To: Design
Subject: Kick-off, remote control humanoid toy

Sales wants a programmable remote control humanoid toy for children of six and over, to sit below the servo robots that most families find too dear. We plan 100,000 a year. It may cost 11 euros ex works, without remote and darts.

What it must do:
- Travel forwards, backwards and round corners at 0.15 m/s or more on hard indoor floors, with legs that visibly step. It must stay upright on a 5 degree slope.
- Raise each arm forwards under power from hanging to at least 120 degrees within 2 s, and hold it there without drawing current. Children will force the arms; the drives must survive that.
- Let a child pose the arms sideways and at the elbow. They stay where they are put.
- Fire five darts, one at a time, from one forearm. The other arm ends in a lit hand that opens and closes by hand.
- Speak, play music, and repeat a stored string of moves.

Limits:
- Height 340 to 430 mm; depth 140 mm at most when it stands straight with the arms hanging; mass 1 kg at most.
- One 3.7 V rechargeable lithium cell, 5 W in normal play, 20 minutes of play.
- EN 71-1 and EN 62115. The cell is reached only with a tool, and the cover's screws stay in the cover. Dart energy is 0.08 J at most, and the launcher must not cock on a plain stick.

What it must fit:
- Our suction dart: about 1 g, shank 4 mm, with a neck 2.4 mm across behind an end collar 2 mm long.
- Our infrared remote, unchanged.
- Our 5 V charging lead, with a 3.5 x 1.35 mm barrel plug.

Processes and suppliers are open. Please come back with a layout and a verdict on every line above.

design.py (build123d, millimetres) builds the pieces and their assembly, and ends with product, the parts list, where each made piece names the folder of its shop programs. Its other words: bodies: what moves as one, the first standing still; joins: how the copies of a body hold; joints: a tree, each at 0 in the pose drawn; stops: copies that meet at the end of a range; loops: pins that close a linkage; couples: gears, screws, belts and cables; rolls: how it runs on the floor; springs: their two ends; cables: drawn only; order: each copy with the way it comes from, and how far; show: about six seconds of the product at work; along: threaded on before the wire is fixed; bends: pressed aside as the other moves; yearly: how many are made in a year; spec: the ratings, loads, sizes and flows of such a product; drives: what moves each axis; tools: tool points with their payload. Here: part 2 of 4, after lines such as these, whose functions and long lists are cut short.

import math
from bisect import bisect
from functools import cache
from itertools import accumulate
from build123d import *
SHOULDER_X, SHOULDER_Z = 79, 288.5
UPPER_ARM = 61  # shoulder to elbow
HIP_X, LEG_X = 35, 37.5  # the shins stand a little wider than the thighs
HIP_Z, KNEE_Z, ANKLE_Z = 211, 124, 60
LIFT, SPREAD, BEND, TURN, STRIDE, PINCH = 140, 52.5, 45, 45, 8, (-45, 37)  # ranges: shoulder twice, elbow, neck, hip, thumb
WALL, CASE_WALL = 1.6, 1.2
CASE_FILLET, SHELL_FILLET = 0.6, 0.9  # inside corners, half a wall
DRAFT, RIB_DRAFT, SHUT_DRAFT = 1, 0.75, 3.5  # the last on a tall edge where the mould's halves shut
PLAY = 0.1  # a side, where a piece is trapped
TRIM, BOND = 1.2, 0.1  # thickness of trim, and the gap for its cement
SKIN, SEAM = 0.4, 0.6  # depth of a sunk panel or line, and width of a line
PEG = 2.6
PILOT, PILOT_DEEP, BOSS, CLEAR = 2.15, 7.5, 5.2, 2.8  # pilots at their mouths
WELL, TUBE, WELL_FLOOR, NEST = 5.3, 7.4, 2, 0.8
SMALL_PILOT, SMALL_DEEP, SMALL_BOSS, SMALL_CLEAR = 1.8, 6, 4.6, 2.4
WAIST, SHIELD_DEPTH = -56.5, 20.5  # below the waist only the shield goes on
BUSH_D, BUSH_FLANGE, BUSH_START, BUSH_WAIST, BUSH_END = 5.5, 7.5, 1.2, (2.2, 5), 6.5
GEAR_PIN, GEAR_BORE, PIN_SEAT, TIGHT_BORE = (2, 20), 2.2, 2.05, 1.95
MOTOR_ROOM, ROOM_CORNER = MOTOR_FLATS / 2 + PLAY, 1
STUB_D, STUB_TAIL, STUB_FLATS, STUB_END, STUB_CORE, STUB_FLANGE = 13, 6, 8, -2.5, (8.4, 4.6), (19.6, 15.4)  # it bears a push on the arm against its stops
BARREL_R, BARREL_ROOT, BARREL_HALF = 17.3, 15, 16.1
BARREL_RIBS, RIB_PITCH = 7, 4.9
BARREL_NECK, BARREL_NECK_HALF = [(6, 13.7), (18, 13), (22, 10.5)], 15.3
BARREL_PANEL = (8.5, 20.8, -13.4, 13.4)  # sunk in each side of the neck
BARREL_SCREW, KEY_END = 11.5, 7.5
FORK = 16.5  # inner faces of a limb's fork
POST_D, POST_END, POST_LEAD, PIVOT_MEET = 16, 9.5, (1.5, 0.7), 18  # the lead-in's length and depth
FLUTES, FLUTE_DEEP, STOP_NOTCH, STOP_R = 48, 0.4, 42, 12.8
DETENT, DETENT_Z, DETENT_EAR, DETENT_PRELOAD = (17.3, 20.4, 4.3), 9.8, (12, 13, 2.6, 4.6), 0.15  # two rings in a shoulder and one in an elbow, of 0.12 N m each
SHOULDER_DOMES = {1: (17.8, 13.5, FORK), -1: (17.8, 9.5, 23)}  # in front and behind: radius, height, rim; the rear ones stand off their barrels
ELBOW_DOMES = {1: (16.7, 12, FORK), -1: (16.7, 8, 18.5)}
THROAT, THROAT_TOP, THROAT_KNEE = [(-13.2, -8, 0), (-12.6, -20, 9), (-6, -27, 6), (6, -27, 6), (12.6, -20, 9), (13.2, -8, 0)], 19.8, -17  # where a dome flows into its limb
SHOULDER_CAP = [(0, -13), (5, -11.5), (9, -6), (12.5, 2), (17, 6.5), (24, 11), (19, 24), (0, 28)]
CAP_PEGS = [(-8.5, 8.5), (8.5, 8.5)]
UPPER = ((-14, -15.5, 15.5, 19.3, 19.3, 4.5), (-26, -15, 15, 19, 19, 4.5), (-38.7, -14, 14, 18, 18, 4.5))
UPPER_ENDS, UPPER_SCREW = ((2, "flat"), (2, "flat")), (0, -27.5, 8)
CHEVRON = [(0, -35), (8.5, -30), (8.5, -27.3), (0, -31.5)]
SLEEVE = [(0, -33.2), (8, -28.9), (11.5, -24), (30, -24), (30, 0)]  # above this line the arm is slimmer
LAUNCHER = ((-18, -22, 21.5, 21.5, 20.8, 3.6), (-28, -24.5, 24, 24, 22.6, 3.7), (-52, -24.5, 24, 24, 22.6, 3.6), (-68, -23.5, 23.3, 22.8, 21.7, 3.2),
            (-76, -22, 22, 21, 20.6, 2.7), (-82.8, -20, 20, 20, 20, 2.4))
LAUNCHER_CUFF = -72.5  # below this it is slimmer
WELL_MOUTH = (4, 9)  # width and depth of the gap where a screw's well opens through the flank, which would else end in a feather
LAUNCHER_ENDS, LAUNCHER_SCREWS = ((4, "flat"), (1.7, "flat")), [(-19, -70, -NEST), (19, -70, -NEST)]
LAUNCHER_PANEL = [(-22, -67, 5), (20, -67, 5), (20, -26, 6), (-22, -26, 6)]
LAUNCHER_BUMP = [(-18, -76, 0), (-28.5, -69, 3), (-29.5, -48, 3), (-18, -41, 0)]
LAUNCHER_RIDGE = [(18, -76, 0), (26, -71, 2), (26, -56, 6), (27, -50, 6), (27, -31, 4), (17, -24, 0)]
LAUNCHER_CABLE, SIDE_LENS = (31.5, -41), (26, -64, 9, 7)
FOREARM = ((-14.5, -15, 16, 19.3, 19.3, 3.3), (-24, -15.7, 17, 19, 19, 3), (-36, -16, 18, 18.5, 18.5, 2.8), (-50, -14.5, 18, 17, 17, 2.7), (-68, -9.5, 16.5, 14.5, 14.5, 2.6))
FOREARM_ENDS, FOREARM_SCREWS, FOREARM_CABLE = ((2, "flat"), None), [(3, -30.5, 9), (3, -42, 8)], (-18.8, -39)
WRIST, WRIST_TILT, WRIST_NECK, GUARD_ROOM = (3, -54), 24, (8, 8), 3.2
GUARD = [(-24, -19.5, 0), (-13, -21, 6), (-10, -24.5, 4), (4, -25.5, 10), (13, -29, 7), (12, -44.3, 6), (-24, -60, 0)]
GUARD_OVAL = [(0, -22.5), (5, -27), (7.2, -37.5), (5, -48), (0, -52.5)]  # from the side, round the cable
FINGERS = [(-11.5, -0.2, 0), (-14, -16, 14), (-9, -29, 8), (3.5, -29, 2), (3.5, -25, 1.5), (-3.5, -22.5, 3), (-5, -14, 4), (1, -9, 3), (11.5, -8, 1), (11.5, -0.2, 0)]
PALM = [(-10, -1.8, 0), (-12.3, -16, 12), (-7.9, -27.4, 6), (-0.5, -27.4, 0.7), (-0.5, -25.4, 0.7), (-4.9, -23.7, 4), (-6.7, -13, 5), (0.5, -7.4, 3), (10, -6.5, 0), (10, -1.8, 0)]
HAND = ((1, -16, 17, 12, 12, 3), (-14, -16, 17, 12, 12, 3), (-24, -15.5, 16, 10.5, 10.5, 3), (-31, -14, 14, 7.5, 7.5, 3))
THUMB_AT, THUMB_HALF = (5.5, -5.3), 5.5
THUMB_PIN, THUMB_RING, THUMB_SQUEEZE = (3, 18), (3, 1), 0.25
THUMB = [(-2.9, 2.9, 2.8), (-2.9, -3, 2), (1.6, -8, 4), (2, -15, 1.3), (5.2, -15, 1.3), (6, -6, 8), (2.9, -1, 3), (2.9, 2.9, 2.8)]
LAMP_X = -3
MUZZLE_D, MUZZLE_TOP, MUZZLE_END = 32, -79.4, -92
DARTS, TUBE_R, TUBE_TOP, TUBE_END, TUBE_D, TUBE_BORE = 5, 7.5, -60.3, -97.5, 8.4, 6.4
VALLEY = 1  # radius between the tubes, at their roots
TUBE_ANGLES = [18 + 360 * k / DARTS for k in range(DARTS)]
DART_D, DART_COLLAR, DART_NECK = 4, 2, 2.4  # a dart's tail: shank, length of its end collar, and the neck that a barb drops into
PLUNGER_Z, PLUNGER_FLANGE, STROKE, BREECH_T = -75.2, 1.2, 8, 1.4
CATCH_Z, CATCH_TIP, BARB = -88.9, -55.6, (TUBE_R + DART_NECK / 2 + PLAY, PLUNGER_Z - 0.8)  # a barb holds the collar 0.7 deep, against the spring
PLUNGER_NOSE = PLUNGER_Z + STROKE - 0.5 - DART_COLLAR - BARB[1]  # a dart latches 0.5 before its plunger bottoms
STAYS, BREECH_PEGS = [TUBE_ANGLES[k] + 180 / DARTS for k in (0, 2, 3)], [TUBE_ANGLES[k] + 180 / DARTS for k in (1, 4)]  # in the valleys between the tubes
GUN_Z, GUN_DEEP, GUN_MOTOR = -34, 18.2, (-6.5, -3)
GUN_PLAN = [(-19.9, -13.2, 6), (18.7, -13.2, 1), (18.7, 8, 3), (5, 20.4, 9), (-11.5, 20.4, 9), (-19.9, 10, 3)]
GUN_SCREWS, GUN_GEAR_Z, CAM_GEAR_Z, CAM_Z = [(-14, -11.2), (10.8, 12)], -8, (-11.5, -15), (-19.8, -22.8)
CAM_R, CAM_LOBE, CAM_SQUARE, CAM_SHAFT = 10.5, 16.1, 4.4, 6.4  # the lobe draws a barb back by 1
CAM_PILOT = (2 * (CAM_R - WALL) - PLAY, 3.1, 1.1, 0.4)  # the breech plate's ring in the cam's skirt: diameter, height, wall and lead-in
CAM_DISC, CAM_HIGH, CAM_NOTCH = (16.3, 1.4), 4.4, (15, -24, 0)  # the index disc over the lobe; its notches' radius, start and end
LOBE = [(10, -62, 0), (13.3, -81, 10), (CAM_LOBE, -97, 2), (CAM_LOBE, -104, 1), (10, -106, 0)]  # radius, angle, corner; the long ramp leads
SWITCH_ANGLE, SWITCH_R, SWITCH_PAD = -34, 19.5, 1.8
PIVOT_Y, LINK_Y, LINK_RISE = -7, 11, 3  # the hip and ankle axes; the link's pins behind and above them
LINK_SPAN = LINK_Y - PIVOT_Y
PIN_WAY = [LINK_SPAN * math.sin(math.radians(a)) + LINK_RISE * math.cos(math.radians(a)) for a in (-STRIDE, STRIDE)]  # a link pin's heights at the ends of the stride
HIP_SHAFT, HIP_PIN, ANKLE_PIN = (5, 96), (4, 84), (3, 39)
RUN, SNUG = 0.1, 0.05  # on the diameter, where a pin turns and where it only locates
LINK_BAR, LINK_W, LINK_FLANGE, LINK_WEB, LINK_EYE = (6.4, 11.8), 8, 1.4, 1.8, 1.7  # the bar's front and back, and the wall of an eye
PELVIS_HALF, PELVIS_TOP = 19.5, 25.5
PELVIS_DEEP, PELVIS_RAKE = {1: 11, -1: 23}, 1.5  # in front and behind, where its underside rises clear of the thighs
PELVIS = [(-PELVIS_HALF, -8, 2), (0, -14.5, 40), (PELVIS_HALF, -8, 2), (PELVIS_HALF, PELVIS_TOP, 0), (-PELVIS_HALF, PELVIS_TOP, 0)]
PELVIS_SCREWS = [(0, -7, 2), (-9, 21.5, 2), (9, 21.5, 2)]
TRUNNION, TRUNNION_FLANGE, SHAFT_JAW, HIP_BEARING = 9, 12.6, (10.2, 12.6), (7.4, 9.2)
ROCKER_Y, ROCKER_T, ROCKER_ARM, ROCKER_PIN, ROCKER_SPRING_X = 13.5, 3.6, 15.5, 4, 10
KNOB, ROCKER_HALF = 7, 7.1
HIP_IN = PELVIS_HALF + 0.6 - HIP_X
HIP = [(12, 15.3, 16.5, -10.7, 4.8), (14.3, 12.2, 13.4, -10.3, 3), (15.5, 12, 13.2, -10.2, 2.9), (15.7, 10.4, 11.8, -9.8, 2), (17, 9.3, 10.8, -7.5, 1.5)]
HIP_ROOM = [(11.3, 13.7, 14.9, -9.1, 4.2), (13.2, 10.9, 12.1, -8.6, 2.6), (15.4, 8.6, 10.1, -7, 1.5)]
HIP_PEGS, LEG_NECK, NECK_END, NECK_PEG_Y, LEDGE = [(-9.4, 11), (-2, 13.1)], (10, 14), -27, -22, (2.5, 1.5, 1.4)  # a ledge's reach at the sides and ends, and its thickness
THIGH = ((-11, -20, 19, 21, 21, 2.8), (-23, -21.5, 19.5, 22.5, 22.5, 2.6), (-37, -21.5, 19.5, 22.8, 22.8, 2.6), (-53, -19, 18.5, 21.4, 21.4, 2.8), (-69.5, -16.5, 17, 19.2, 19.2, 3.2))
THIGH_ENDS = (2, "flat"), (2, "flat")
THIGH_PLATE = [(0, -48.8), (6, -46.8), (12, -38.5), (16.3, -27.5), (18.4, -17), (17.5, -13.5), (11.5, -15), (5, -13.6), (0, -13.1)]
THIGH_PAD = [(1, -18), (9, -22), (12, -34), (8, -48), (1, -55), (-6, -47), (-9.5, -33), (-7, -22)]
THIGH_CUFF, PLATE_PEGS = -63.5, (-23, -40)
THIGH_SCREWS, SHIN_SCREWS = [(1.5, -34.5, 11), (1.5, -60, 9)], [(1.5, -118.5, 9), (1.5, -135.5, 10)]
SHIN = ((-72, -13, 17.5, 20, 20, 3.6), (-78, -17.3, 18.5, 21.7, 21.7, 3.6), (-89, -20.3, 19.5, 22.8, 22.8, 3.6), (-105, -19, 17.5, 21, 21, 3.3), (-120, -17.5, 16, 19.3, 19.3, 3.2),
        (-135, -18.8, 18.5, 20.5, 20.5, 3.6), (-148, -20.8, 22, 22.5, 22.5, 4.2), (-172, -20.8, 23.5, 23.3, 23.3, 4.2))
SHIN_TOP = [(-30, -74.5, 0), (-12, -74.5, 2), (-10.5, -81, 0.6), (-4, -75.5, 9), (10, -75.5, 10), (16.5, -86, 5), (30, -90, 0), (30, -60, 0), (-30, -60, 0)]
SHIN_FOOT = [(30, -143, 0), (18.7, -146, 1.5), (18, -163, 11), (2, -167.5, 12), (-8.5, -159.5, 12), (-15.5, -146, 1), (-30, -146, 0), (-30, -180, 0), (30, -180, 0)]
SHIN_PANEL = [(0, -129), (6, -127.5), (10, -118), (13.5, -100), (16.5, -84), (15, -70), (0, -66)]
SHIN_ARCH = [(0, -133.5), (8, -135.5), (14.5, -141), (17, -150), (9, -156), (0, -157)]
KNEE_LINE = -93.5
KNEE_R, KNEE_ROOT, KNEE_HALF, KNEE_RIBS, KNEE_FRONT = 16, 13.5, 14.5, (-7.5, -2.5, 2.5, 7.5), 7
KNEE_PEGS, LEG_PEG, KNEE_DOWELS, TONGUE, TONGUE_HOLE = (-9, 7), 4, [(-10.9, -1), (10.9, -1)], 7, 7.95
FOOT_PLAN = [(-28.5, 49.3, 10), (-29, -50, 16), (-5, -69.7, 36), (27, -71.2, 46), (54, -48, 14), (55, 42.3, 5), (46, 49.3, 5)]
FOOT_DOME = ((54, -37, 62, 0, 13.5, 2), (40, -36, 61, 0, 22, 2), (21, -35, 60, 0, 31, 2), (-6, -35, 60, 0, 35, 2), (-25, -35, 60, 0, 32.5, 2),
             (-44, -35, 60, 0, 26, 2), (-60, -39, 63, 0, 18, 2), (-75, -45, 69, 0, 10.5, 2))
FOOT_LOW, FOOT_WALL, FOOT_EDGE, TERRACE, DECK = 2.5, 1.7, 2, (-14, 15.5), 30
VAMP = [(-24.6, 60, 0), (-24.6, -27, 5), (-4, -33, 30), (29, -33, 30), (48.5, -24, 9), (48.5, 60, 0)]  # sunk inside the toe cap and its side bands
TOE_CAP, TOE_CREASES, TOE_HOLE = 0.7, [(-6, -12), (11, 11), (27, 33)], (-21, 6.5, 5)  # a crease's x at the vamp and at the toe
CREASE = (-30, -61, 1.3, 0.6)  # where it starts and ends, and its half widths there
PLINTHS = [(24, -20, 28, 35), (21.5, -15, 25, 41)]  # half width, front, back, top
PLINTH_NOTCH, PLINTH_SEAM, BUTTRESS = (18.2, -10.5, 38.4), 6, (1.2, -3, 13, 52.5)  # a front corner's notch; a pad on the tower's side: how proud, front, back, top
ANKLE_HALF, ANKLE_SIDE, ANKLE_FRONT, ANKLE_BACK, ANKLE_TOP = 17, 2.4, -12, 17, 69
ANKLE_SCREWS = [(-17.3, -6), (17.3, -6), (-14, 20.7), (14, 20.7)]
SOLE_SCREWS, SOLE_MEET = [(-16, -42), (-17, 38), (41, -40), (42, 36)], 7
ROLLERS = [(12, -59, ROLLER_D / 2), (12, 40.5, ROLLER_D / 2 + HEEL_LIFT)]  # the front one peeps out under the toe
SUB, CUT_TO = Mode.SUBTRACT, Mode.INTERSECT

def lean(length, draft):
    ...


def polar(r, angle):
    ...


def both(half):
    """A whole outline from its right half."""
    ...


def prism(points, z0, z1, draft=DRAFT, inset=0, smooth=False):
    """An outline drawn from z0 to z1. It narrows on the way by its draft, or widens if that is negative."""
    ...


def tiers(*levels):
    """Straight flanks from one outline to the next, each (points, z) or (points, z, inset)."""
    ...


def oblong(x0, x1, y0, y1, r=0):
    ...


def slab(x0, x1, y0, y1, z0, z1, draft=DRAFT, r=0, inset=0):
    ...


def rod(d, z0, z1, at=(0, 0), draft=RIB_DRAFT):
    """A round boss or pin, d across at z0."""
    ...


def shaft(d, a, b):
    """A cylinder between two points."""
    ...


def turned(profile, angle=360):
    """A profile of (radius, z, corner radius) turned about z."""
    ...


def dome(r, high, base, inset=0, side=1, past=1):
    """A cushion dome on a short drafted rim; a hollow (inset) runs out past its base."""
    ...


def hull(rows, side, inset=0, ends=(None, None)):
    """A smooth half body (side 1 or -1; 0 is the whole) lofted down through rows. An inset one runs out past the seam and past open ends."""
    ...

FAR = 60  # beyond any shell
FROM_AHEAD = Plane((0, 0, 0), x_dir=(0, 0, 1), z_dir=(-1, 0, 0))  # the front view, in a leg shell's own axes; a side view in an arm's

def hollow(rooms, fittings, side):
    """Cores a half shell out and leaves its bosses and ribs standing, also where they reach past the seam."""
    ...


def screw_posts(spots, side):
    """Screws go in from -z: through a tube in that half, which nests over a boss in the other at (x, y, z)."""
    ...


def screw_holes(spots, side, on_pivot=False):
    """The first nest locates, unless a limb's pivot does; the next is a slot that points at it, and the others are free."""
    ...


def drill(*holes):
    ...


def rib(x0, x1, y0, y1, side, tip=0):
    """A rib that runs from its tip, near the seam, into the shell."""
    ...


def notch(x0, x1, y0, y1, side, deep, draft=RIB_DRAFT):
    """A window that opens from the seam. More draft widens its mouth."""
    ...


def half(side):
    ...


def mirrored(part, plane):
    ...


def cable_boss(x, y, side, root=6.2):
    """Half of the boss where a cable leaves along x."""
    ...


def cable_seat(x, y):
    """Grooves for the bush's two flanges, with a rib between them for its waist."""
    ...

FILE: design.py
# ---------------------------------------------------------------- Arm joints


def barrel_body(side, inset=0):
    """Half a barrel and its neck, without the ribs."""
    neck_side = [(x, side * z) for x, z in BARREL_NECK]
    block = prism([(0, -side * 5), (0, neck_side[0][1] * 0.9), *neck_side, (BARREL_NECK[-1][0] + 0.2, -side * 5)], -FAR, FAR, 0, inset)
    start = -side * 0.5 * (inset > 0)
    drum = shaft(2 * (BARREL_ROOT - inset), (0, -FAR, 0), (0, FAR, 0)) & slab(-FAR, FAR, -BARREL_HALF, BARREL_HALF, start, side * FAR, RIB_DRAFT, inset=inset)
    return drum + (Plane.XZ * block & slab(-FAR, FAR, -BARREL_NECK_HALF, BARREL_NECK_HALF, start, side * FAR, RIB_DRAFT, inset=inset))


def fins(places, root, tip):
    """Tapered ring ribs about z."""
    return [Pos(0, 0, z) * turned([(root - 0.6, -1), (tip, -0.6), (tip, 0.6), (root - 0.6, 1)]) for z in places]


def sector(r0, r1, a0, a1, z0, z1, draft=0):
    return Pos(0, 0, z0) * Rot(0, 0, a0) * turned([(r0, 0), (r1, 0), (r1 - lean(z1 - z0, draft), z1 - z0), (r0, z1 - z0)], a1 - a0)


def barrel_half(side):
    flat, at = STUB_FLATS / 2, (BARREL_SCREW, 0)
    places = [RIB_PITCH * (k - (BARREL_RIBS - 1) / 2) for k in range(BARREL_RIBS)]
    post = rod(BOSS if side > 0 else TUBE, side * flat, side * FAR, at, -RIB_DRAFT)
    reach = DETENT_Z - 0.3
    jaws = [rib(x, x + wide, -reach, reach, side) for x, wide in ((POST_D / 2 + 0.4, 1.6), (18.2, 2.8))]  # they grip the stub's flats; the first backs the detent rings
    keys = [rib(0.06 - DETENT_EAR[0], -DETENT[1] / 2 - 0.5, *sorted((s * (DETENT_Z - 1), s * BARREL_HALF)), side, DETENT_EAR[2] / 2 + 0.05) for s in (-1, 1)]
    stops = [rib(-BARREL_ROOT, -DETENT[1] / 2 - 1, y - 0.6, y + 0.6, side) for y in (0.9 - DETENT_Z, DETENT_Z - 0.9)]
    with BuildPart() as barrel:
        add(barrel_body(side))
        drill(slab(*BARREL_PANEL, side * 8, side * FAR, -RIB_DRAFT, 1) - barrel_body(side, SKIN))
        add([Plane.XZ * f & slab(-FAR, 14, -FAR, FAR, 0, side * FAR, 0) for f in fins(places, BARREL_ROOT, BARREL_R)])
        hollow([barrel_body(side, WALL)], [post, *jaws, *keys, *stops], side)
        drill(shaft(POST_D + 0.5, (0, -FAR, 0), (0, -BARREL_HALF + 2, 0)), shaft(POST_D + 0.5, (0, FAR, 0), (0, BARREL_HALF - 2, 0)),
              notch(KEY_END - 0.2, 30, -STUB_D / 2 - PLAY, STUB_D / 2 + PLAY, side, flat))
        for z in (-BARREL_HALF - 1, BARREL_HALF - 2):  # the stop lug's sector
            drill(Plane.XZ * sector(5, STOP_R + 0.3, 180 - STOP_NOTCH, 180 + STOP_NOTCH, z, z + 3))
        drill(screw_holes([(*at, side * flat)], side) if side > 0 else [rod(WELL, -flat - WELL_FLOOR, -FAR, at, -RIB_DRAFT) + rod(CLEAR, 0, -flat - 3, at, 0)])
    return barrel.part


def make_barrel():
    return barrel_half(1)


def make_barrel_lid():
    return barrel_half(-1)


def make_detent_ring():
    bore, outer, wide = DETENT
    tip, (under, end, neck_wide, head_wide) = POST_D / 2 - FLUTE_DEEP - DETENT_PRELOAD, DETENT_EAR
    ear = [(outer / 2 - 0.5, neck_wide / 2), (under, neck_wide / 2), (under, head_wide / 2), (end, head_wide / 2)]
    with BuildPart() as ring:
        add(turned([(bore / 2, 0), (outer / 2, 0), (outer / 2 - 0.06, wide), (bore / 2 + 0.06, wide)]))
        add(prism([*ear, *((x, -y) for x, y in ear[::-1])], 0, wide, RIB_DRAFT))  # the T that anchors it in the barrel
        add(slab(-bore / 2 - 0.9, -tip, -0.65, 0.65, 0, wide, RIB_DRAFT, 0.6))  # the nose, as moulded: the post presses it out
        add(slab(POST_D / 2 - 0.04, bore / 2 + 0.5, -1.8, 1.8, 0, wide, RIB_DRAFT))  # the pad that rides on the flutes
        drill(rod(2 * tip - 0.2, wide - 0.9, wide + 0.1, draft=-45))  # lead-in for the post
    return ring.part


def make_elbow_peg():
    head = UPPER_ARM + UPPER[-1][0] + WALL + 2 * PLAY
    w, flat, ear = STUB_D / 2, STUB_FLATS / 2, STUB_D / 2 + 3.5
    with BuildPart() as peg:
        for side in (-1, 1):
            add(prism([(KEY_END, -w), (head, -w), (head, -ear), (head + 2, -ear), (head + 2, ear), (head, ear), (head, w), (KEY_END, w)], 0, side * flat, RIB_DRAFT))
            drill([slab(x, head, *ys, side * 0.9, side * 5, -DRAFT, 0.6) for x, ys in ((KEY_END + 2.6, (1.6 - w, -2.9)), (BARREL_SCREW + 3.2, (-1.4, 1.4)), (KEY_END + 2.6, (2.9, w - 1.6)))])
        drill(rod(CLEAR, -5, 5, (BARREL_SCREW, 0), 0))
    return peg.part


def throat(side, rim, rise, inset=0):
    """Where a dome flows into its limb; it ramps up to a dome that stands off. rise shortens it."""
    top, end, ramp = THROAT_TOP - inset - 0.3 * (inset > 0), THROAT[2][1], rim - FORK
    body = prism(THROAT, -side * 0.5 * (inset > 0), side * (top + ramp), 2, inset)
    if ramp:
        body -= Plane.YZ * prism([(end, side * top), (THROAT_KNEE, side * (top + ramp)), (THROAT_KNEE, side * FAR), (end, side * FAR)], -FAR, FAR, 0)
    return Pos(0, rise) * body


def cheek(side, domes, rise=0):
    """One cheek of a limb's fork."""
    return [dome(*domes[side], side=side), throat(side, domes[side][2], rise)]


def cheek_rooms(side, domes, rise=0, draft=RIB_DRAFT):
    """The hollows of a cheek and its throat, and the saddle for the barrel."""
    rim = domes[side][2]
    saddle = rod(2 * BARREL_R + 1.8 + 2 * lean(rim - FORK, RIB_DRAFT), -side, side * rim) + notch(-20, 20, -13.9, 0, side, FORK, draft)
    return [saddle, dome(*domes[side], WALL, side), throat(side, rim, rise, WALL)]


def pivot(side, domes, lug, rings=1):
    """The posts that a barrel turns on: fluted for one detent ring in front or one at each end, with a stop lug and two ribs behind. One screw draws them together."""
    r, high, rim = domes[side]
    top, shoulder = rim + high - 1.3, DETENT_Z + DETENT[2] + 0.2
    post = rod(POST_D, side * shoulder, side * top, draft=-2)
    if side > 0 or rings == 2:
        levels = (POST_END - POST_LEAD[0], 0.06 + POST_LEAD[1]), (POST_END, 0.06), (shoulder, -0.02)
        post += tiers(*(([polar(POST_D / 2 - less - FLUTE_DEEP * (k % 2 == 0), 180 * k / FLUTES) for k in range(2 * FLUTES)], side * z) for z, less in levels))
    if side < 0:
        a, b = lug
        stop = prism([polar(POST_D / 2 - 0.5, a), *(polar(STOP_R, angle) for angle in (a, (a + b) / 2, b)), polar(POST_D / 2 - 0.5, b)], WALL - BARREL_HALF - 0.1, -FAR, -RIB_DRAFT, 0.02)
        stop -= rod(2.4, 1 - BARREL_HALF + WALL, 4 - rim - high, polar(10, (a + b) / 2))  # cored, so that the dome doesn't sink
        under_dome = dome(r, high, rim, WALL / 2, side, rim - shoulder + 1)
        post += [part & under_dome for part in (stop, rib(-r, r, -0.5, 0.5, side, rim + 0.6))]
    add(post - rod(POST_D - 3.8, side * (POST_END - 2), side * FAR))
    add(rod(BOSS, PIVOT_MEET, top, draft=-RIB_DRAFT) if side > 0 else rod(TUBE, PIVOT_MEET + NEST, -top, draft=-RIB_DRAFT))
    drill(screw_holes([(0, 0, PIVOT_MEET)], side))


def dome_cap(side):
    r, high, rim = size = SHOULDER_DOMES[side]
    with BuildPart() as cap:
        add(dome(*size, -TRIM, side) & prism(both(SHOULDER_CAP), side * rim, side * FAR, RIB_DRAFT, smooth=True))
        add(Pos(0, 0, -side * 0.01) * dome(*size, -BOND, side), mode=SUB)
        add([rod(PEG, side * (rim + high - 5), side * FAR, at, 0) & dome(*size, -TRIM / 2, side) for at in CAP_PEGS])
        if side < 0:
            drill(rod(WELL, -rim, -FAR, draft=-DRAFT))  # the pivot screw comes out through the middle
    return cap.part


def make_shoulder_cap():
    return dome_cap(1)


def make_rear_cap():
    return dome_cap(-1)


# ---------------------------------------------------------------- Arms


def upper_arm_half(side, lug=None):
    low = UPPER[-1][0]
    with BuildPart() as shell:
        add(hull(UPPER, side, 0, UPPER_ENDS))
        drill(prism(both(SLEEVE), -side, side * 30, -RIB_DRAFT) - hull(UPPER, side, SKIN, UPPER_ENDS))
        if side > 0:
            add(hull(UPPER, side, -0.6, UPPER_ENDS) & prism(both(CHEVRON), 10, 30))
        add(cheek(side, SHOULDER_DOMES))
        hollow([hull(UPPER, side, WALL, UPPER_ENDS), *cheek_rooms(side, SHOULDER_DOMES)], screw_posts([UPPER_SCREW], side), side)
        pivot(side, SHOULDER_DOMES, lug, rings=2)
        drill(screw_holes([UPPER_SCREW], side, on_pivot=True), notch(-STUB_FLATS / 2 - PLAY, STUB_FLATS / 2 + PLAY, low - 1, low + 3, side, STUB_D / 2 + PLAY),
              [rod(PEG + 2 * PLAY, side * (FORK + 2), side * FAR, at, 0) for at in CAP_PEGS])
    return shell.part


def make_upper_arm_front():
    return upper_arm_half(1)


def make_left_upper_arm_back():
    return upper_arm_half(-1, (-STOP_NOTCH, STOP_NOTCH - SPREAD))


def make_right_upper_arm_back():
    return upper_arm_half(-1, (180 - STOP_NOTCH + SPREAD, 180 + STOP_NOTCH))


def launcher_bodies(side, inset=0):
    start = -side * 0.5 * (inset > 0)
    return [hull(LAUNCHER, side, inset, LAUNCHER_ENDS), prism(LAUNCHER_BUMP, start, side * (7 - inset), 8, inset), prism(LAUNCHER_RIDGE, start, side * (9 - inset), 5, inset)]


def launcher_half(side):
    low, case_low, case_top = LAUNCHER[-1][0], GUN_Z - GUN_DEEP - CASE_WALL, GUN_Z + MOTOR_ROOM + CASE_WALL
    left, right = GUN_PLAN[0][0] - CASE_WALL - PLAY, GUN_PLAN[1][0] + CASE_WALL + PLAY
    face = (-GUN_PLAN[0][1] if side > 0 else GUN_PLAN[3][1]) + CASE_WALL + PLAY
    cradle = [rib(-FAR, left, -45.6, -44.3, side), rib(right, FAR, -50, -48.7, side, 3), *(rib(s * 18, s * FAR, case_low - 1.5, case_low - 0.25, side, 3) for s in {-1, -side}),
              *(rib(x - 0.6, x + 0.6, case_top + 0.25, -18.6, side) for x in (-5, 8)), *(rib(x - 0.6, x + 0.6, -50, -36, side, face) for x in (-6, 2))]
    x, y, high, wide = SIDE_LENS
    with BuildPart() as shell:
        body, *bumps = launcher_bodies(side)
        add(body)
        drill(slab(-FAR, FAR, low - 1, LAUNCHER_CUFF, -side, side * 30, -RIB_DRAFT) - hull(LAUNCHER, side, SKIN, LAUNCHER_ENDS))
        add(bumps)
        add(hull(LAUNCHER, side, -0.8, LAUNCHER_ENDS) & prism(LAUNCHER_PANEL, side * 8, side * 30, 3))
        add(cheek(side, ELBOW_DOMES))
        rooms = launcher_bodies(side, WALL)
        hollow([rooms[0].fuse(*rooms[1:]), *cheek_rooms(side, ELBOW_DOMES, draft=SHUT_DRAFT)],
               [*screw_posts(LAUNCHER_SCREWS, side), *cradle, rib(-FAR, FAR, MUZZLE_TOP + 0.25, MUZZLE_TOP + 1.5, side)], side)
        pivot(side, ELBOW_DOMES, (270 - STOP_NOTCH + BEND, 270 + STOP_NOTCH))
        add(cable_boss(*LAUNCHER_CABLE, side, 8))
        drill([rod(PILOT - 0.3, 5, 13, (a, b)) for a, b, _ in LAUNCHER_SCREWS if side > 0], screw_holes(LAUNCHER_SCREWS, side, on_pivot=True))
        if side < 0:
            drill([slab(*sorted((a, 1.2 * a)), b - WELL_MOUTH[0] / 2, b + WELL_MOUTH[0] / 2, -WELL_MOUTH[1], -FAR, -RIB_DRAFT) for a, b, _ in LAUNCHER_SCREWS])
        drill(cable_seat(*LAUNCHER_CABLE), notch(x - 3, x + 3, y - high / 2, y + high / 2, side, wide / 2),
              shaft(MUZZLE_D + 3 * PLAY, (0, low - 1, 0), (0, low + 2.5, 0)) + shaft(MUZZLE_D - 2, (0, low, 0), (0, MUZZLE_TOP + 3, 0)) + notch(10, MUZZLE_D / 2 + 2, low - 1, low + 2.5, side, 1.6))
    return shell.part


def make_launcher_front():
    return launcher_half(1)


def make_launcher_back():
    return launcher_half(-1)


def make_side_lens():
    """An H section that grips the wall; origin on the wall's outer face."""
    high, wide = SIDE_LENS[2] / 2 - PLAY, SIDE_LENS[3] / 2 - PLAY
    edge = [(0.9, high + 0.9), (0.1, high + 0.9), (0.1, high), (-2.1, high), (-2.1, high + 1), (-3, high + 1)]
    with BuildPart() as part:
        for side in (-1, 1):
            add(prism([*edge, *((x, -y) for x, y in edge[::-1])], 0, side * wide, RIB_DRAFT))
    return part.part


AT_WRIST = Pos(*WRIST) * Rot(0, 0, WRIST_TILT)


def forearm_body(side, inset=0):
    return hull(FOREARM, side, inset, FOREARM_ENDS) - AT_WRIST * slab(-FAR, FAR, -FAR, inset, -side, side * FAR, -RIB_DRAFT)

def forearm_half(side):
    with BuildPart() as shell:
        add(forearm_body(side))
        add(cheek(side, ELBOW_DOMES, GUARD_ROOM))
        hollow([forearm_body(side, WALL), *cheek_rooms(side, ELBOW_DOMES, GUARD_ROOM)], screw_posts(FOREARM_SCREWS, side), side)
        pivot(side, ELBOW_DOMES, (270 - STOP_NOTCH, 270 + STOP_NOTCH - BEND))
        drill(screw_holes(FOREARM_SCREWS, side, on_pivot=True), AT_WRIST * notch(-WRIST_NECK[0] - PLAY, WRIST_NECK[0] + PLAY, -1, 3, side, WRIST_NECK[1] + PLAY),
              shaft(BUSH_D + 2 * PLAY, (*FOREARM_CABLE, 0), (FOREARM_CABLE[0] + 7, FOREARM_CABLE[1], 0)))
    return shell.part


def make_forearm_front():
    return forearm_half(1)


def make_forearm_back():
    return forearm_half(-1)


def guard_half(side):
    x, y = FOREARM_CABLE
    with BuildPart() as guard:
        add(hull(FOREARM, side, -TRIM, FOREARM_ENDS) & prism(GUARD, 0, side * 30, RIB_DRAFT))
        add(hull(FOREARM, side, -TRIM - 0.7, FOREARM_ENDS) & FROM_AHEAD * prism(both(GUARD_OVAL), 5, 30, 0, smooth=True))
        add(prism([(x + 4, y + 15, 0), (x - 0.5, y + 8, 8), (x - 0.5, y - 6, 8), (x + 6, y - 13, 0)], 0, side * 5, 8))  # the spine that the cable leaves
        drill(Pos(-BOND / 2, 0, side * BOND / 2) * hull(FOREARM, 0, 0, FOREARM_ENDS), cable_seat(x, y),
              [rod(WELL + 0.8, 0, -FAR, (a, b), -RIB_DRAFT) for a, b, _ in FOREARM_SCREWS if side < 0])
    return guard.part


def make_guard_front():
    return guard_half(1)


def make_guard_back():
    return guard_half(-1)


def claw_half(side):
    """Origin at the wrist."""
    (w, d), (x, y) = WRIST_NECK, THUMB_AT
    cuff = [(-w, -1), (w, -1), (w, WALL + 0.3), (w + 2, WALL + 0.3), (w + 2, WALL + 2), (-w - 2, WALL + 2), (-w - 2, WALL + 0.3), (-w, WALL + 0.3)]
    with BuildPart() as claw:
        add(prism(FINGERS, 0, side * 20) & hull(HAND, 0))
        add(prism(cuff, 0, side * d, RIB_DRAFT))
        room = (prism(PALM, -side * 0.5, side * 20, RIB_DRAFT) & hull(HAND, 0, WALL)) + notch(1.4 - w, w - 1.4, -3, 0.6, side, d - 1.4)
        hollow([room], [rod(THUMB_PIN[0] + 2.4, side * (THUMB_HALF + 0.05), side * FAR, THUMB_AT, -RIB_DRAFT)], side)
        drill(notch(x - 4.4, x + 7, y - 6, y + 0.5, side, THUMB_HALF + PLAY), shaft(3.1, (LAMP_X, -1, 0), (LAMP_X, 5, 0)) + shaft(3.9, (LAMP_X, 1.5, 0), (LAMP_X, 2.6, 0)))
        drill(rod(THUMB_PIN[0] + PLAY, 0, side * (THUMB_PIN[1] / 2 + 0.2), THUMB_AT, 0))
    return claw.part


def make_claw_front():
    return claw_half(1)


def make_claw_back():
    return claw_half(-1)


def make_thumb():
    with BuildPart() as thumb:
        add([prism(THUMB, 0, side * THUMB_HALF, 2) for side in (-1, 1)])
        drill([rod(THUMB_PIN[0] + 2 * PLAY, 0, side * FAR, draft=-RIB_DRAFT) for side in (-1, 1)])
        drill(slab(-5, 5, -3.2, 5, THUMB_RING[1] - THUMB_SQUEEZE - THUMB_HALF - 0.05, -FAR, -RIB_DRAFT))  # room for the O-ring that keeps it set
    return thumb.part


# ---------------------------------------------------------------- Launcher; z runs up the forearm

TUBES = [polar(TUBE_R, a) for a in TUBE_ANGLES]


def make_muzzle():
    r, floor = MUZZLE_D / 2, MUZZLE_END + WALL
    with BuildPart() as muzzle:
        add(turned([(0, MUZZLE_END), (r - 0.2, MUZZLE_END, 0.8), (r, MUZZLE_TOP - WALL), (r + 1.5, MUZZLE_TOP - WALL), (r + 1.5, MUZZLE_TOP), (r - 1.3, MUZZLE_TOP), (r - 1.45, floor + 3.5),
                    (r - 1.5, floor), (0, floor)]))
        add(slab(r - 0.5, r + 1.4, -1.5, 1.5, MUZZLE_TOP - 1, MUZZLE_TOP - 3.2))  # key
        drill([rod(TUBE_D - 1.2, MUZZLE_END - 1, floor + 1, at, 0) for at in TUBES])
    return muzzle.part


def make_tube_cluster():
    floor = MUZZLE_END + WALL
    with BuildPart() as cluster:
        with BuildSketch(Plane.XY.offset(CATCH_Z)) as roots:
            Circle(TUBE_R - 1)
            with Locations(TUBES):
                Circle(TUBE_D / 2 + lean(TUBE_TOP - CATCH_Z, RIB_DRAFT))
            fillet([v for v in roots.vertices() if math.hypot(v.X, v.Y) < TUBE_R], VALLEY)
        extrude(amount=TUBE_TOP - CATCH_Z, taper=RIB_DRAFT)
        add(rod(MUZZLE_D - 3.5, CATCH_Z, floor, draft=0))
        add([rod(TUBE_D - 1.4, floor, TUBE_END, at) for at in TUBES])
        drill([rod(TUBE_BORE, PLUNGER_Z, TUBE_TOP + 1, at, -0.55) + rod(DART_D + 0.2, PLUNGER_Z + 1, TUBE_END - 1, at, -0.5) for at in TUBES])
        drill([Rot(0, 0, a) * slab(TUBE_R, 14, -1.3, 1.3, BARB[1] - 3.8, TUBE_TOP + 1, -RIB_DRAFT) for a in TUBE_ANGLES])  # slots for the barbs
        drill(rod(SMALL_PILOT, TUBE_TOP + 1, TUBE_TOP - SMALL_DEEP), rod(5, TUBE_TOP - SMALL_DEEP - 1.5, floor - 1, draft=-RIB_DRAFT))
    return cluster.part


def make_catch_ring():
    """A finger bends below its barb; above it a web, which runs in the tube's slot, keeps it straight."""
    root, (tip, ledge) = CATCH_Z + 2, BARB
    finger = [(12.2, CATCH_Z), (13.55, CATCH_Z), (13.1, CATCH_TIP), (12.15, CATCH_TIP), (11.95, ledge)]
    barb = [(12.6, ledge - 3.1), (12.6, TUBE_TOP - 0.5), (11.3, TUBE_TOP - 2.5), (11.05, ledge), (tip, ledge), (tip + 0.02, ledge - 0.4), (tip + 0.9, ledge - 2)]
    width = slab(8, 16, -1.1, 1.1, ledge, TUBE_TOP, 0.6) + slab(8, 16, -1.1, 1.1, ledge, ledge - 4, 2)
    one = (Plane.XZ * prism(finger, -3, 3, 0) & slab(8, 16, -2, 2, CATCH_Z - 1, CATCH_TIP + 1, RIB_DRAFT)) + (Plane.XZ * prism(barb, -3, 3, 0) & width)
    with BuildPart() as ring:
        add(turned([(12.4, CATCH_Z), (MUZZLE_D / 2 - 1.9, CATCH_Z), (MUZZLE_D / 2 - 1.6, CATCH_Z + 0.3), (MUZZLE_D / 2 - 1.63, root), (12.45, root)]))
        add([Rot(0, 0, a) * slab(10, 12.8, -1.1, 1.1, CATCH_Z, TUBE_TOP - PLAY, RIB_DRAFT) for a in STAYS])  # the breech plate holds the ring down by these
        with PolarLocations(0, DARTS, TUBE_ANGLES[0]):
            add(one)
    return ring.part


def make_plunger():
    """Its nose is as thin as a dart's neck, and passes the barb: a stick without that neck is never held cocked."""
    r, nose, stem = TUBE_BORE / 2 - 0.1, DART_NECK / 2 - PLAY, TUBE_TOP - PLUNGER_Z - STROKE
    with BuildPart() as plunger:
        add(turned([(0, -PLUNGER_NOSE), (nose - 0.1, -PLUNGER_NOSE), (nose, 0), (r, 0), (r, PLUNGER_FLANGE - 0.3), (r - 0.3, PLUNGER_FLANGE), (1.6, PLUNGER_FLANGE), (1.45, stem - 0.3), (1.15, stem), (0, stem)]))
    return plunger.part


def make_breech():
    """The cam turns on its pilot ring, so that the lobe bends a finger and can't tip the tubes aside."""
    pilot, high, wall, lead = CAM_PILOT
    with BuildPart() as plate:
        with BuildSketch():
            Circle(11.6)
            with Locations(Rot(0, 0, SWITCH_ANGLE)):
                RectangleRounded(SWITCH_R + 2.5, 5, 1, align=(Align.MIN, Align.CENTER))  # the arm for the cam switch
            Circle(SMALL_CLEAR / 2, mode=SUB)
        extrude(amount=BREECH_T)
        add(rod(pilot, BREECH_T, BREECH_T + high) - rod(pilot - 2 * wall, BREECH_T, FAR, draft=-RIB_DRAFT))
        chamfer(plate.faces().sort_by(Axis.Z)[-1].outer_wire().edges(), lead)
        add([rod(4.4, 1, BREECH_T + SWITCH_PAD, polar(SWITCH_R, SWITCH_ANGLE)), rod(1.45, 1, BREECH_T + SWITCH_PAD + 3, polar(SWITCH_R, SWITCH_ANGLE), 0)])
        add([rod(2.8, 0.5, -2.5, polar(9.7, a)) for a in BREECH_PEGS])
        add(rod(8.4, 1, GUN_Z + CAM_Z[1] - 0.3 - TUBE_TOP) - rod(6, 0, FAR, draft=-RIB_DRAFT))  # keeps the cam on its square
    return plate.part


def make_cam():
    """The lobe trips the catches in turn. After each, when all five are shut, the switch's leaf drops into a notch of the disc."""
    (rim, thick), (r, start, end) = CAM_DISC, CAM_NOTCH
    gap = prism([polar(r, start + 6), polar(rim + 1, start - 4), polar(rim + 1, end), polar(r, end)], 1, -thick - 1, 0)
    with BuildPart() as cam:
        add(rod(2 * rim, 0, -thick, draft=0))
        with PolarLocations(0, DARTS):
            add(gap, mode=SUB)
        add([rod(2 * CAM_R, -thick, -CAM_HIGH, draft=0), prism([(*polar(radius, angle), corner) for radius, angle, corner in LOBE], -thick, -CAM_HIGH, 0)])
        drill(rod(2 * (CAM_R - WALL), -thick, -CAM_HIGH - 1, draft=-DRAFT), rod(3, -thick, -CAM_HIGH - 1, polar(12, -94), -DRAFT))
        add(rod(8.4, -thick, CAM_Z[1] - CAM_Z[0], draft=DRAFT))
        drill(slab(-CAM_SQUARE / 2, CAM_SQUARE / 2, -CAM_SQUARE / 2, CAM_SQUARE / 2, 1, -5, 0, 0, 0.03))
    return cam.part


# ---------------------------------------------------------------- Pelvis and hips


def pelvis_body(side, inset=0):
    start, end = -side * 0.5 * (inset > 0), side * (PELVIS_DEEP[side] - inset)
    seam, face = ([(x, y + (3 * inset if y > 0 else rake), r) for x, y, r in PELVIS] for rake in (0, PELVIS_RAKE * (side < 0)))
    return tiers((seam, start, inset), (face, end, inset + lean(end - start, RIB_DRAFT)))


def pelvis_half(side):
    floor, face = SHOULDER_Z + WAIST - HIP_Z, side * PELVIS_DEEP[side]  # the torso's floor runs between flanges at the sides and lips at the ends
    rise = lean(face - PIVOT_Y + side * LEDGE[1], RIB_DRAFT)
    lips = floor + (-0.3 - rise if side > 0 else rise) - SNUG - LEDGE[2], floor + WALL + rise + SNUG
    bearings = [rib(-5, 5, y - 0.7, y + 0.7, side) for y in (ROCKER_Y - ROCKER_T / 2 - 1.1, ROCKER_Y + ROCKER_T / 2 + 1.1)]
    r, (near, far), top = HIP_SHAFT[0] / 2, SHAFT_JAW, LINK_RISE + HIP_PIN[0] / 2
    jaws = [rib(s * near, s * far, -r - 2, top + 0.8 if side > 0 else top - HIP_PIN[0] - 0.4, side) for s in (-1, 1)]  # they clamp the hip shaft
    fittings = [*screw_posts(PELVIS_SCREWS, side), *bearings, *jaws]
    if side < 0:
        fittings[0] += slab(-4, 4, -24, PELVIS_SCREWS[0][1] + 4, 0, -FAR, -RIB_DRAFT, 3.9)  # tied to the wall
        fittings.append(rib(-0.6, 0.6, ROCKER_Y - 2.9, ROCKER_Y + 2.9, side, ROCKER_HALF + 1))  # stiffens the long bearings
    with BuildPart() as pelvis:
        add(pelvis_body(side))
        for s in (-1, 1):
            add([slab(*sorted((s * 18.5, s * x)), y, y + 1.4, 0, face - side * 2.5, RIB_DRAFT) for x, y in ((44, floor - 1.75), (23, floor + WALL + 0.2))])
            add([slab(*sorted((s * 14, s * 18)), y, y + LEDGE[2], face - side * 0.5, face + side * LEDGE[1], 0) for y in lips])
        hollow([pelvis_body(side, WALL)], fittings, side)
        if side > 0:  # prongs keep the link's pin at the end of its slots
            add([slab(*sorted((s * near, s * far)), r, top + 0.8, 0, -LINK_SPAN + 0.6, 0.6) for s in (-1, 1)])
        else:
            add([rod(3.8, face + 1, face + WALL + 3, (s * ROCKER_SPRING_X, ROCKER_Y), 6) for s in (-1, 1)])  # spring seats
            w = (HIP_PIN[0] + SNUG) / 2
            drill([slab(*sorted((s * 16, s * 25)), LINK_RISE - w, LINK_RISE + w, -LINK_SPAN, 0.5, -0.6) for s in (-1, 1)])  # the foot's wires share these slots
        drill(screw_holes(PELVIS_SCREWS, side), shaft(HIP_PIN[0] + SNUG, (-30, LINK_RISE, -LINK_SPAN), (30, LINK_RISE, -LINK_SPAN)), shaft(2 * r, (-15, 0, 0), (15, 0, 0)),
              [shaft(TRUNNION + 0.5, (s * 16, 0, 0), (s * 25, 0, 0)) for s in (-1, 1)], shaft(ROCKER_PIN + RUN, (0, 9, 0), (0, 18, 0)))
    return pelvis.part


def make_pelvis_front():
    return pelvis_half(1)


def make_pelvis_back():
    return pelvis_half(-1)


def make_rocker():
    """Lies flat: z is up, y back. A fork at each end takes a hip's knob."""
    slot, end, root = KNOB / 2 + PLAY, ROCKER_ARM + 1.3, ROCKER_ARM - 3
    fork = [(end, -ROCKER_HALF, 0), (end, -slot, 0), (root, -slot, 0.6), (root, slot, 0.6), (end, slot, 0), (end, ROCKER_HALF, 0)]
    with BuildPart() as rocker:
        add(prism(both(fork), -ROCKER_T / 2, ROCKER_T / 2, 0))
        drill([slab(*sorted((s * 3.5, s * 9.5)), -slot, slot, -ROCKER_T, ROCKER_T, -DRAFT, 1.5) for s in (-1, 1)])
        add([rod(ROCKER_PIN, 0, s * (ROCKER_T / 2 + 1.9), draft=0) for s in (-1, 1)])
        add([slab(x - 0.8, x + 0.8, ROCKER_HALF - 1, ROCKER_HALF + 3, -ROCKER_T / 2, ROCKER_T / 2, 0, 0.7) for x in (-ROCKER_SPRING_X, ROCKER_SPRING_X)])  # spring seats
        drill(rod(1.4, -5, 5, draft=-RIB_DRAFT))
    return rocker.part


def hip_bodies(side, inset=0):
    """The drum and the neck that goes down into the thigh."""
    def plan(z, edge, top, low, corner):
        inner = HIP_IN + inset + lean(z, RIB_DRAFT)
        return [(inner, low, 0), (edge - corner, low, 1), (edge, low + 1.2 * corner, 1.8 * corner), (edge, top, top - 0.5), (inner, top, 0)], z

    start, ((depth, *drum), *steps) = -side * 0.5 * (inset > 0), HIP_ROOM if inset else HIP
    end = side * depth + PIVOT_Y
    return [tiers(plan(start, *drum), (plan(start, *drum)[0], end, lean(end - start, RIB_DRAFT)), *(plan(side * z + PIVOT_Y, *row) for z, *row in steps)),
            slab(-LEG_NECK[0], LEG_NECK[0], NECK_END - 2 * inset, -6, start, side * (LEG_NECK[1] - inset) + PIVOT_Y, RIB_DRAFT, inset=inset)]


def pin_way():
    """The link's pin and the foot's wires pass here; the edges end the stride."""
    r, start = HIP_PIN[0] / 2, TRUNNION_FLANGE / 2 + 1.5
    gone = lean(LINK_SPAN - start, RIB_DRAFT)
    return slab(HIP_IN - 1, HIP_IN + 2.4, PIN_WAY[0] - r + gone, PIN_WAY[1] + r - gone, -start, -30, -RIB_DRAFT)


@cache
def hip_half(side):
    """It turns on the hip shaft in its trunnion and in a cross wall. The trunnion carries the lever for the rocker."""
    wall_in, wall_out, peg = PELVIS_HALF - WALL - HIP_X - 0.15, PELVIS_HALF - HIP_X + 0.15, ROCKER_ARM - HIP_X
    r, flange, top, face, (wide, long, thick) = TRUNNION / 2, TRUNNION_FLANGE / 2, THIGH[0][0], side * LEG_NECK[1] + PIVOT_Y, LEDGE
    trunnion = Plane.YZ * turned([(0, peg - 2), (r, peg - 2), (r, wall_in - 1.7), (flange, wall_in - 1.5), (flange, wall_in - 0.05), (r, wall_in), (r, wall_out), (flange, wall_out + 0.05),
                                  (flange, HIP_IN + 1), (0, HIP_IN + 1)])
    knob = turned([(0, -4), (KNOB / 2 - 0.45, -4), (KNOB / 2 - 0.45, -2), (KNOB / 2 + 0.1, 0, 3), (KNOB / 2 - 0.45, 2), (0, 2)]) & slab(-1.9, 1.9, -9, 9, -9, 9, 0)
    reach = LEG_NECK[0] + wide
    with BuildPart() as hip:
        add(hip_bodies(side))
        add([trunnion & half(side), slab(peg - 2, peg + 2, 3, ROCKER_Y - 2.6, 0, side * 4), Pos(peg, ROCKER_Y) * Rot(-90, 0, 0) * knob & half(side)])
        for x, y in ((reach - 1.3, top - lean(LEG_NECK[0], RIB_DRAFT) + SNUG / 2), (reach, top - lean(reach, RIB_DRAFT) - WALL - SNUG - thick)):  # ledges over and under the thigh's top
            add(slab(-reach, x, y, y + thick, 0, face - side * 2.4, RIB_DRAFT))
        add(slab(-5, 5, top + SNUG / 2, top + thick, face - side * 0.5, face + side * long, 0))  # this pad stands on the thigh
        rooms = hip_bodies(side, WALL)
        hollow([rooms[0].fuse(*rooms[1:])], [rib(*HIP_BEARING, -12, 20, side), *(rod(4.6, 0, side * FAR, at, -RIB_DRAFT) for at in HIP_PEGS)], side)
        bearing = Plane.YZ * turned([(0, peg - 3), (HIP_SHAFT[0] / 2 + 1.5, peg - 3), ((HIP_SHAFT[0] + RUN) / 2, peg - 1.5), ((HIP_SHAFT[0] + RUN) / 2, HIP_BEARING[1] + 1), (0, HIP_BEARING[1] + 1)])
        drill(bearing, shaft(LEG_PEG + SNUG, (-20, NECK_PEG_Y, 0), (20, NECK_PEG_Y, 0)))
        if side > 0:
            add([rod(PEG, 0.5, -2.8, at, 0) for at in HIP_PEGS])
        else:
            drill(pin_way(), [rod(PEG + PLAY, 0.5, -2.8, at, 0) + rod(PEG + PLAY, -2.8, -16, at, 1) for at in HIP_PEGS])
    return hip.part


def make_hip_peg_half():
    return hip_half(1)


def make_hip_socket_half():
    return hip_half(-1)


def make_right_hip_peg_half():
    return mirrored(hip_half(1), Plane.YZ)


def make_right_hip_socket_half():
    return mirrored(hip_half(-1), Plane.YZ)


def make_leg_link():
    """An I beam that runs a little ahead of its eyes, between the leg's screws and the back of the knee."""
    long, hub = HIP_Z - ANKLE_Z, ANKLE_HALF - ANKLE_SIDE - 0.6
    front, back = (y - LINK_Y for y in LINK_BAR)
    with BuildPart() as link:
        for s in (-1, 1):
            add(slab(front, back, -long, 0, 0, s * LINK_W / 2))
            drill(slab(front + LINK_FLANGE, back - LINK_FLANGE, 4 - long, -4.5, s * LINK_WEB / 2, s * LINK_W, -DRAFT, 1))
            for (pin, _), y, wide in ((HIP_PIN, 0, LINK_W / 2), (ANKLE_PIN, -long, hub)):
                add(rod(pin + 2 * LINK_EYE, 0, s * wide, (0, y), DRAFT))
                drill(rod(pin + RUN, 0, s * 20, (0, y), -0.55))
    return link.part


# ---------------------------------------------------------------- Legs


def leg_peg(at, side, face):
    """A cored peg on a shoulder; it enters a wall at face."""
    return rod(LEG_PEG + 1.4, side * (face + SNUG), side * FAR, at, -RIB_DRAFT) + rod(LEG_PEG, side * (face + 1), side * (face - 1.6), at, 0) + \
        rod(LEG_PEG, side * (face - 1.6), side * (face - 2), at, 45) - rod(LEG_PEG - 2, side * (face - 3), side * (face + 6), at)


@cache
def thigh_half(side):
    """A peg enters the hip's neck, and the lower screw's post runs through the knee's tongue."""
    top, low, (x, y, meet) = THIGH[0][0], THIGH[-1][0], THIGH_SCREWS[1]
    r = (TONGUE_HOLE - 2 * SNUG) / 2
    flutes = [slab(x - a, x + a, y - b, y + b, meet + NEST + 0.4, FAR, -RIB_DRAFT, 0.5) for a, b in ((r, 0.6), (0.6, r)) if side > 0]  # bring the boss up to the tube's size
    with BuildPart() as shell:
        add(hull(THIGH, side, 0, THIGH_ENDS))
        add(hull(THIGH, side, -1.3, THIGH_ENDS) & prism(THIGH_PAD, side * 12, side * 30, 3, smooth=True))
        add(slab(-FAR, FAR, THIGH_CUFF - 0.6, THIGH_CUFF, -side, side * 30, -RIB_DRAFT) - hull(THIGH, side, 0.35, THIGH_ENDS), mode=SUB)  # the line round the cuff
        posts = screw_posts(THIGH_SCREWS, side)
        hollow([hull(THIGH, side, WALL, THIGH_ENDS)], [posts[0], posts[1] + flutes, leg_peg((PIVOT_Y, NECK_PEG_Y), side, LEG_NECK[0])], side)
        drill(screw_holes(THIGH_SCREWS, side), notch(-LEG_NECK[1] - 0.2, LEG_NECK[1] + 0.2, top - 3, top + 1, side, LEG_NECK[0] + SNUG),
              notch(-KNEE_FRONT - 0.2, LEG_NECK[1] + 0.2, low - 1, low + 3, side, LEG_NECK[0] + SNUG + side * (LEG_X - HIP_X)), [shaft(PEG + 2 * PLAY, (-30, y, 0), (-12, y, 0)) for y in PLATE_PEGS])
    return shell.part


def make_left_thigh_outer():
    return thigh_half(1)


def make_left_thigh_inner():
    return thigh_half(-1)


def make_right_thigh_outer():
    return mirrored(thigh_half(1), Plane.XY)


def make_right_thigh_inner():
    return mirrored(thigh_half(-1), Plane.XY)


def thigh_from_ahead(inset):
    return FROM_AHEAD.location.inverse() * hull(THIGH, 0, inset, THIGH_ENDS)


def make_thigh_plate():
    with BuildPart() as plate:
        add(thigh_from_ahead(-TRIM) & prism(both(THIGH_PLATE), 2, 30, RIB_DRAFT, smooth=True))
        add(Pos(0, 0, BOND) * thigh_from_ahead(0), mode=SUB)
        drill(slab(-SEAM / 2, SEAM / 2, -FAR, 0, 15, 30, -RIB_DRAFT) - thigh_from_ahead(SKIN - TRIM))  # the shells' seam runs on over it
        add([rod(PEG, 18.8, 22, (0, y), 0) for y in PLATE_PEGS])
    return plate.part


@cache
def shin_half(side):
    ankle, d, face = (PIVOT_Y, ANKLE_Z - HIP_Z), ANKLE_PIN[0], ANKLE_HALF - PLAY
    pegs = [*(leg_peg((0, KNEE_Z - HIP_Z + y), side, KNEE_HALF) for y in KNEE_PEGS), rod(d + 3.4, side * face, side * FAR, ankle, -1.5)]
    low, high = (ankle[1] + y + s * (d / 2 + SNUG) for y, s in zip(PIN_WAY, (-1, 1)))
    stops = [rib(LINK_Y - 3.5, LINK_Y + 3, y, y + WALL, side, face + 0.2) for y in (low - WALL, high)]  # the link's pin ends the ankle's travel on these
    socket = rod(d + RUN, side * face, side * (ANKLE_PIN[1] / 2 + 0.2), ankle, 0) + rod(d + RUN + 2.6, side * (face - 1), side * (face + 0.3), ankle, 45)
    line = slab(-FAR, 0, KNEE_LINE - 0.7, KNEE_LINE, -side, side * 30, -RIB_DRAFT)  # under the knee cap
    with BuildPart() as shell:
        add(hull(SHIN, side))
        add([hull(SHIN, side, -0.7) & (FROM_AHEAD * prism(both(panel), 8, 30, 0, smooth=True) - line) for panel in (SHIN_PANEL, SHIN_ARCH)])
        hollow([hull(SHIN, side, WALL)], [*screw_posts(SHIN_SCREWS, side), *pegs, *stops], side)
        drill(screw_holes(SHIN_SCREWS, side), [prism(cut, -side, side * 30, -RIB_DRAFT) for cut in (SHIN_TOP, SHIN_FOOT)], socket)
    return shell.part


def make_left_shin_outer():
    return shin_half(1)


def make_left_shin_inner():
    return shin_half(-1)


def make_right_shin_outer():
    return mirrored(shin_half(1), Plane.XY)


def make_right_shin_inner():
    return mirrored(shin_half(-1), Plane.XY)


KNEE_POST = THIGH_SCREWS[1][1] + HIP_Z - KNEE_Z  # the thigh's lower screw, from the knee's middle


def knee_bodies(side, inset=0):
    """The drum, and the neck that goes up into the thigh as a tongue."""
    start, top, w = -side * 0.5 * (inset > 0), KNEE_POST + TONGUE + 2 * inset, LEG_NECK[0]
    drum = shaft(2 * (KNEE_ROOT - inset), (-FAR, 0, 0), (FAR, 0, 0)) & slab(-KNEE_HALF, KNEE_HALF, -FAR, FAR, start, side * FAR, RIB_DRAFT, inset=inset)
    low, deep = (5, KNEE_FRONT - inset) if side > 0 else (-KNEE_ROOT - 2 * inset, LEG_NECK[1] - inset)  # behind, the neck runs right through for the link
    plan, less, bevel = oblong(-w, w, low, top), inset + lean(deep, RIB_DRAFT), 0.7 if inset else 1.6
    return [drum, tiers((plan, start, inset), (plan, side * (deep - bevel), less), (oblong(bevel - w, w - bevel, low, top), side * deep, less + lean(bevel, DRAFT)))]


def knee_half(side):
    seat, face, (_, long, thick) = HIP_Z + THIGH[-1][0] - KNEE_Z - SNUG / 2, side * (KNEE_FRONT if side > 0 else LEG_NECK[1]), LEDGE
    cheeks = [Pos(0, 0, s * (KNEE_HALF - 1.6)) * turned([(KNEE_ROOT - 0.6, -1.4), (KNEE_R, -1.1), (KNEE_R, 1.1), (KNEE_ROOT - 0.6, 1.3)]) for s in (-1, 1)]
    behind, r = -THIGH_SCREWS[1][0], TONGUE_HOLE / 2
    with BuildPart() as knee:
        add(knee_bodies(side))
        add([Plane.YZ * f & half(side) for f in cheeks + (fins(KNEE_RIBS, KNEE_ROOT, KNEE_R) if side > 0 else [])])
        add(slab(-8.5, 8.5, seat - thick, seat, face - side * 0.5, face + side * long, 0))  # the shoulder that the thigh stands on
        rooms = knee_bodies(side, WALL)
        hollow([rooms[0].fuse(*rooms[1:])], [rod(4.6, 0, side * FAR, at, -RIB_DRAFT) for at in KNEE_DOWELS], side)
        drill([shaft(LEG_PEG + SNUG, (-20, y, 0), (20, y, 0)) for y in KNEE_PEGS], shaft(2 * r, (-20, KNEE_POST, behind), (20, KNEE_POST, behind)))
        if side > 0:
            add([rod(PEG, 0.5, -2.8, at, 0) for at in KNEE_DOWELS])
        else:
            drill(slab(-20, 20, KNEE_POST - r, KNEE_POST + r, behind, 0.5, 0), [rod(PEG + PLAY, 0.5, -2.8, at, 0) + rod(PEG + PLAY, -2.8, -10, at, 2) for at in KNEE_DOWELS])
    return knee.part


def make_knee_front():
    return knee_half(1)


def make_knee_back():
    return knee_half(-1)


# ---------------------------------------------------------------- Feet; z is up


def foot_top(inset=0):
    return Pos(0, 0, -inset) * hull(FOOT_DOME, 1, inset / 4)


def within_foot(top, inset=0):
    """What of it lies inside the foot's outline, with its rim rounded."""
    with BuildPart() as body:
        add(top & prism(FOOT_PLAN, FOOT_LOW - (inset > 0), 40, 2, inset))
        fillet(body.faces().sort_by(Axis.Z)[-1].edges(), SHELL_FILLET if inset else FOOT_EDGE)
    return body.part


def foot_body(inset=0):
    """The dome with its toe cap, the terrace round the heel and the deck under the ankle."""
    (w, front, back, _), (start, end, wide, narrow) = PLINTHS[0], CREASE
    deck = lambda z1, draft, less: slab(-w, w, front, back, DECK - inset, z1, draft, 3.5, less)
    creases = [prism([(a - wide, start, 0), (b - narrow, end, 0.5), (b + narrow, end, 0.5), (a + wide, start, 0)], 5, 40, -DRAFT) for a, b in TOE_CREASES]
    with BuildPart() as body:
        add(within_foot(foot_top(inset or -TOE_CAP), inset))
        if not inset:
            drill(prism(VAMP, 1, 40, -DRAFT) + creases - foot_top())
        add([within_foot(slab(-40, 70, TERRACE[0], 60, 0, TERRACE[1] - inset, 30, inset=inset - 8), inset), deck(5, -RIB_DRAFT, WALL + 0.8 + inset)])
        drill(deck(50, -DRAFT, 0.45 - inset))
    return body.part


def toe_pin():
    x, z, d = TOE_HOLE
    return shaft(d, (x, -100, z), (x, -50, z))

@cache
def foot_shell():
    clamps = [slab(a + s * 5 - 0.7, a + s * 5 + 0.7, b - 0.9, b + 0.9, z + GEAR_PIN[0] / 2 + 0.05, FAR, -DRAFT) for a, b, z in ROLLERS for s in (-1, 1)]
    with BuildPart() as foot:
        add(foot_body())
        add(foot_body(FOOT_WALL).cut(*[rod(BOSS, SOLE_MEET, FAR, at, -RIB_DRAFT) for at in SOLE_SCREWS], *clamps), mode=SUB)
        drill([rod(PILOT, SOLE_MEET - 1, SOLE_MEET + 7, at) for at in SOLE_SCREWS], [rod(CLEAR, DECK - 3, DECK + 1, at, 0) for at in ANKLE_SCREWS],
              slab(-12, -4, -9, -1, DECK - 3, DECK + 1, 0, 2))
    return foot.part


@cache
def left_foot():
    with BuildPart() as foot:
        add(foot_shell())
        drill(toe_pin())
    return foot.part


def make_left_foot():
    return left_foot()


def make_right_foot():
    return mirrored(left_foot(), Plane.YZ)


def ankle_bodies(inset=0):
    lower, upper = (slab(-w, w, front, back, top - inset, 10 - inset, -2, 3.5, inset + 0.8) for w, front, back, top in PLINTHS)
    side, (x, y, z), (proud, *ends, top) = inset * ANKLE_SIDE / WALL, PLINTH_NOTCH, BUTTRESS
    upper -= [slab(*sorted((s * x, s * FAR)), -FAR, y, z - inset, FAR, -2, 1.5, -inset) for s in (-1, 1)]
    tower = both([(ANKLE_HALF - side, ANKLE_FRONT + inset, 1), (ANKLE_HALF - side, ANKLE_BACK - inset, 1 if inset else 3.5)])
    return [lower, upper, prism(tower, 36, ANKLE_TOP + inset, RIB_DRAFT), slab(side - ANKLE_HALF - proud, ANKLE_HALF + proud - side, ends[0] + inset, ends[1] - inset, 36, top - inset, RIB_DRAFT, 2)]


ANKLE_AXIS = Plane((0, 0, ANKLE_Z), x_dir=(0, 1, 0), z_dir=(1, 0, 0))
ANKLE_PINS = [(PIVOT_Y, 0), (LINK_Y, LINK_RISE)]


def ankle_pins(side):
    """Holes for the pins of the shin and the link."""
    return [ANKLE_AXIS * rod(ANKLE_PIN[0] - 0.04, side * 13, side * FAR, at, 0) for at in ANKLE_PINS]
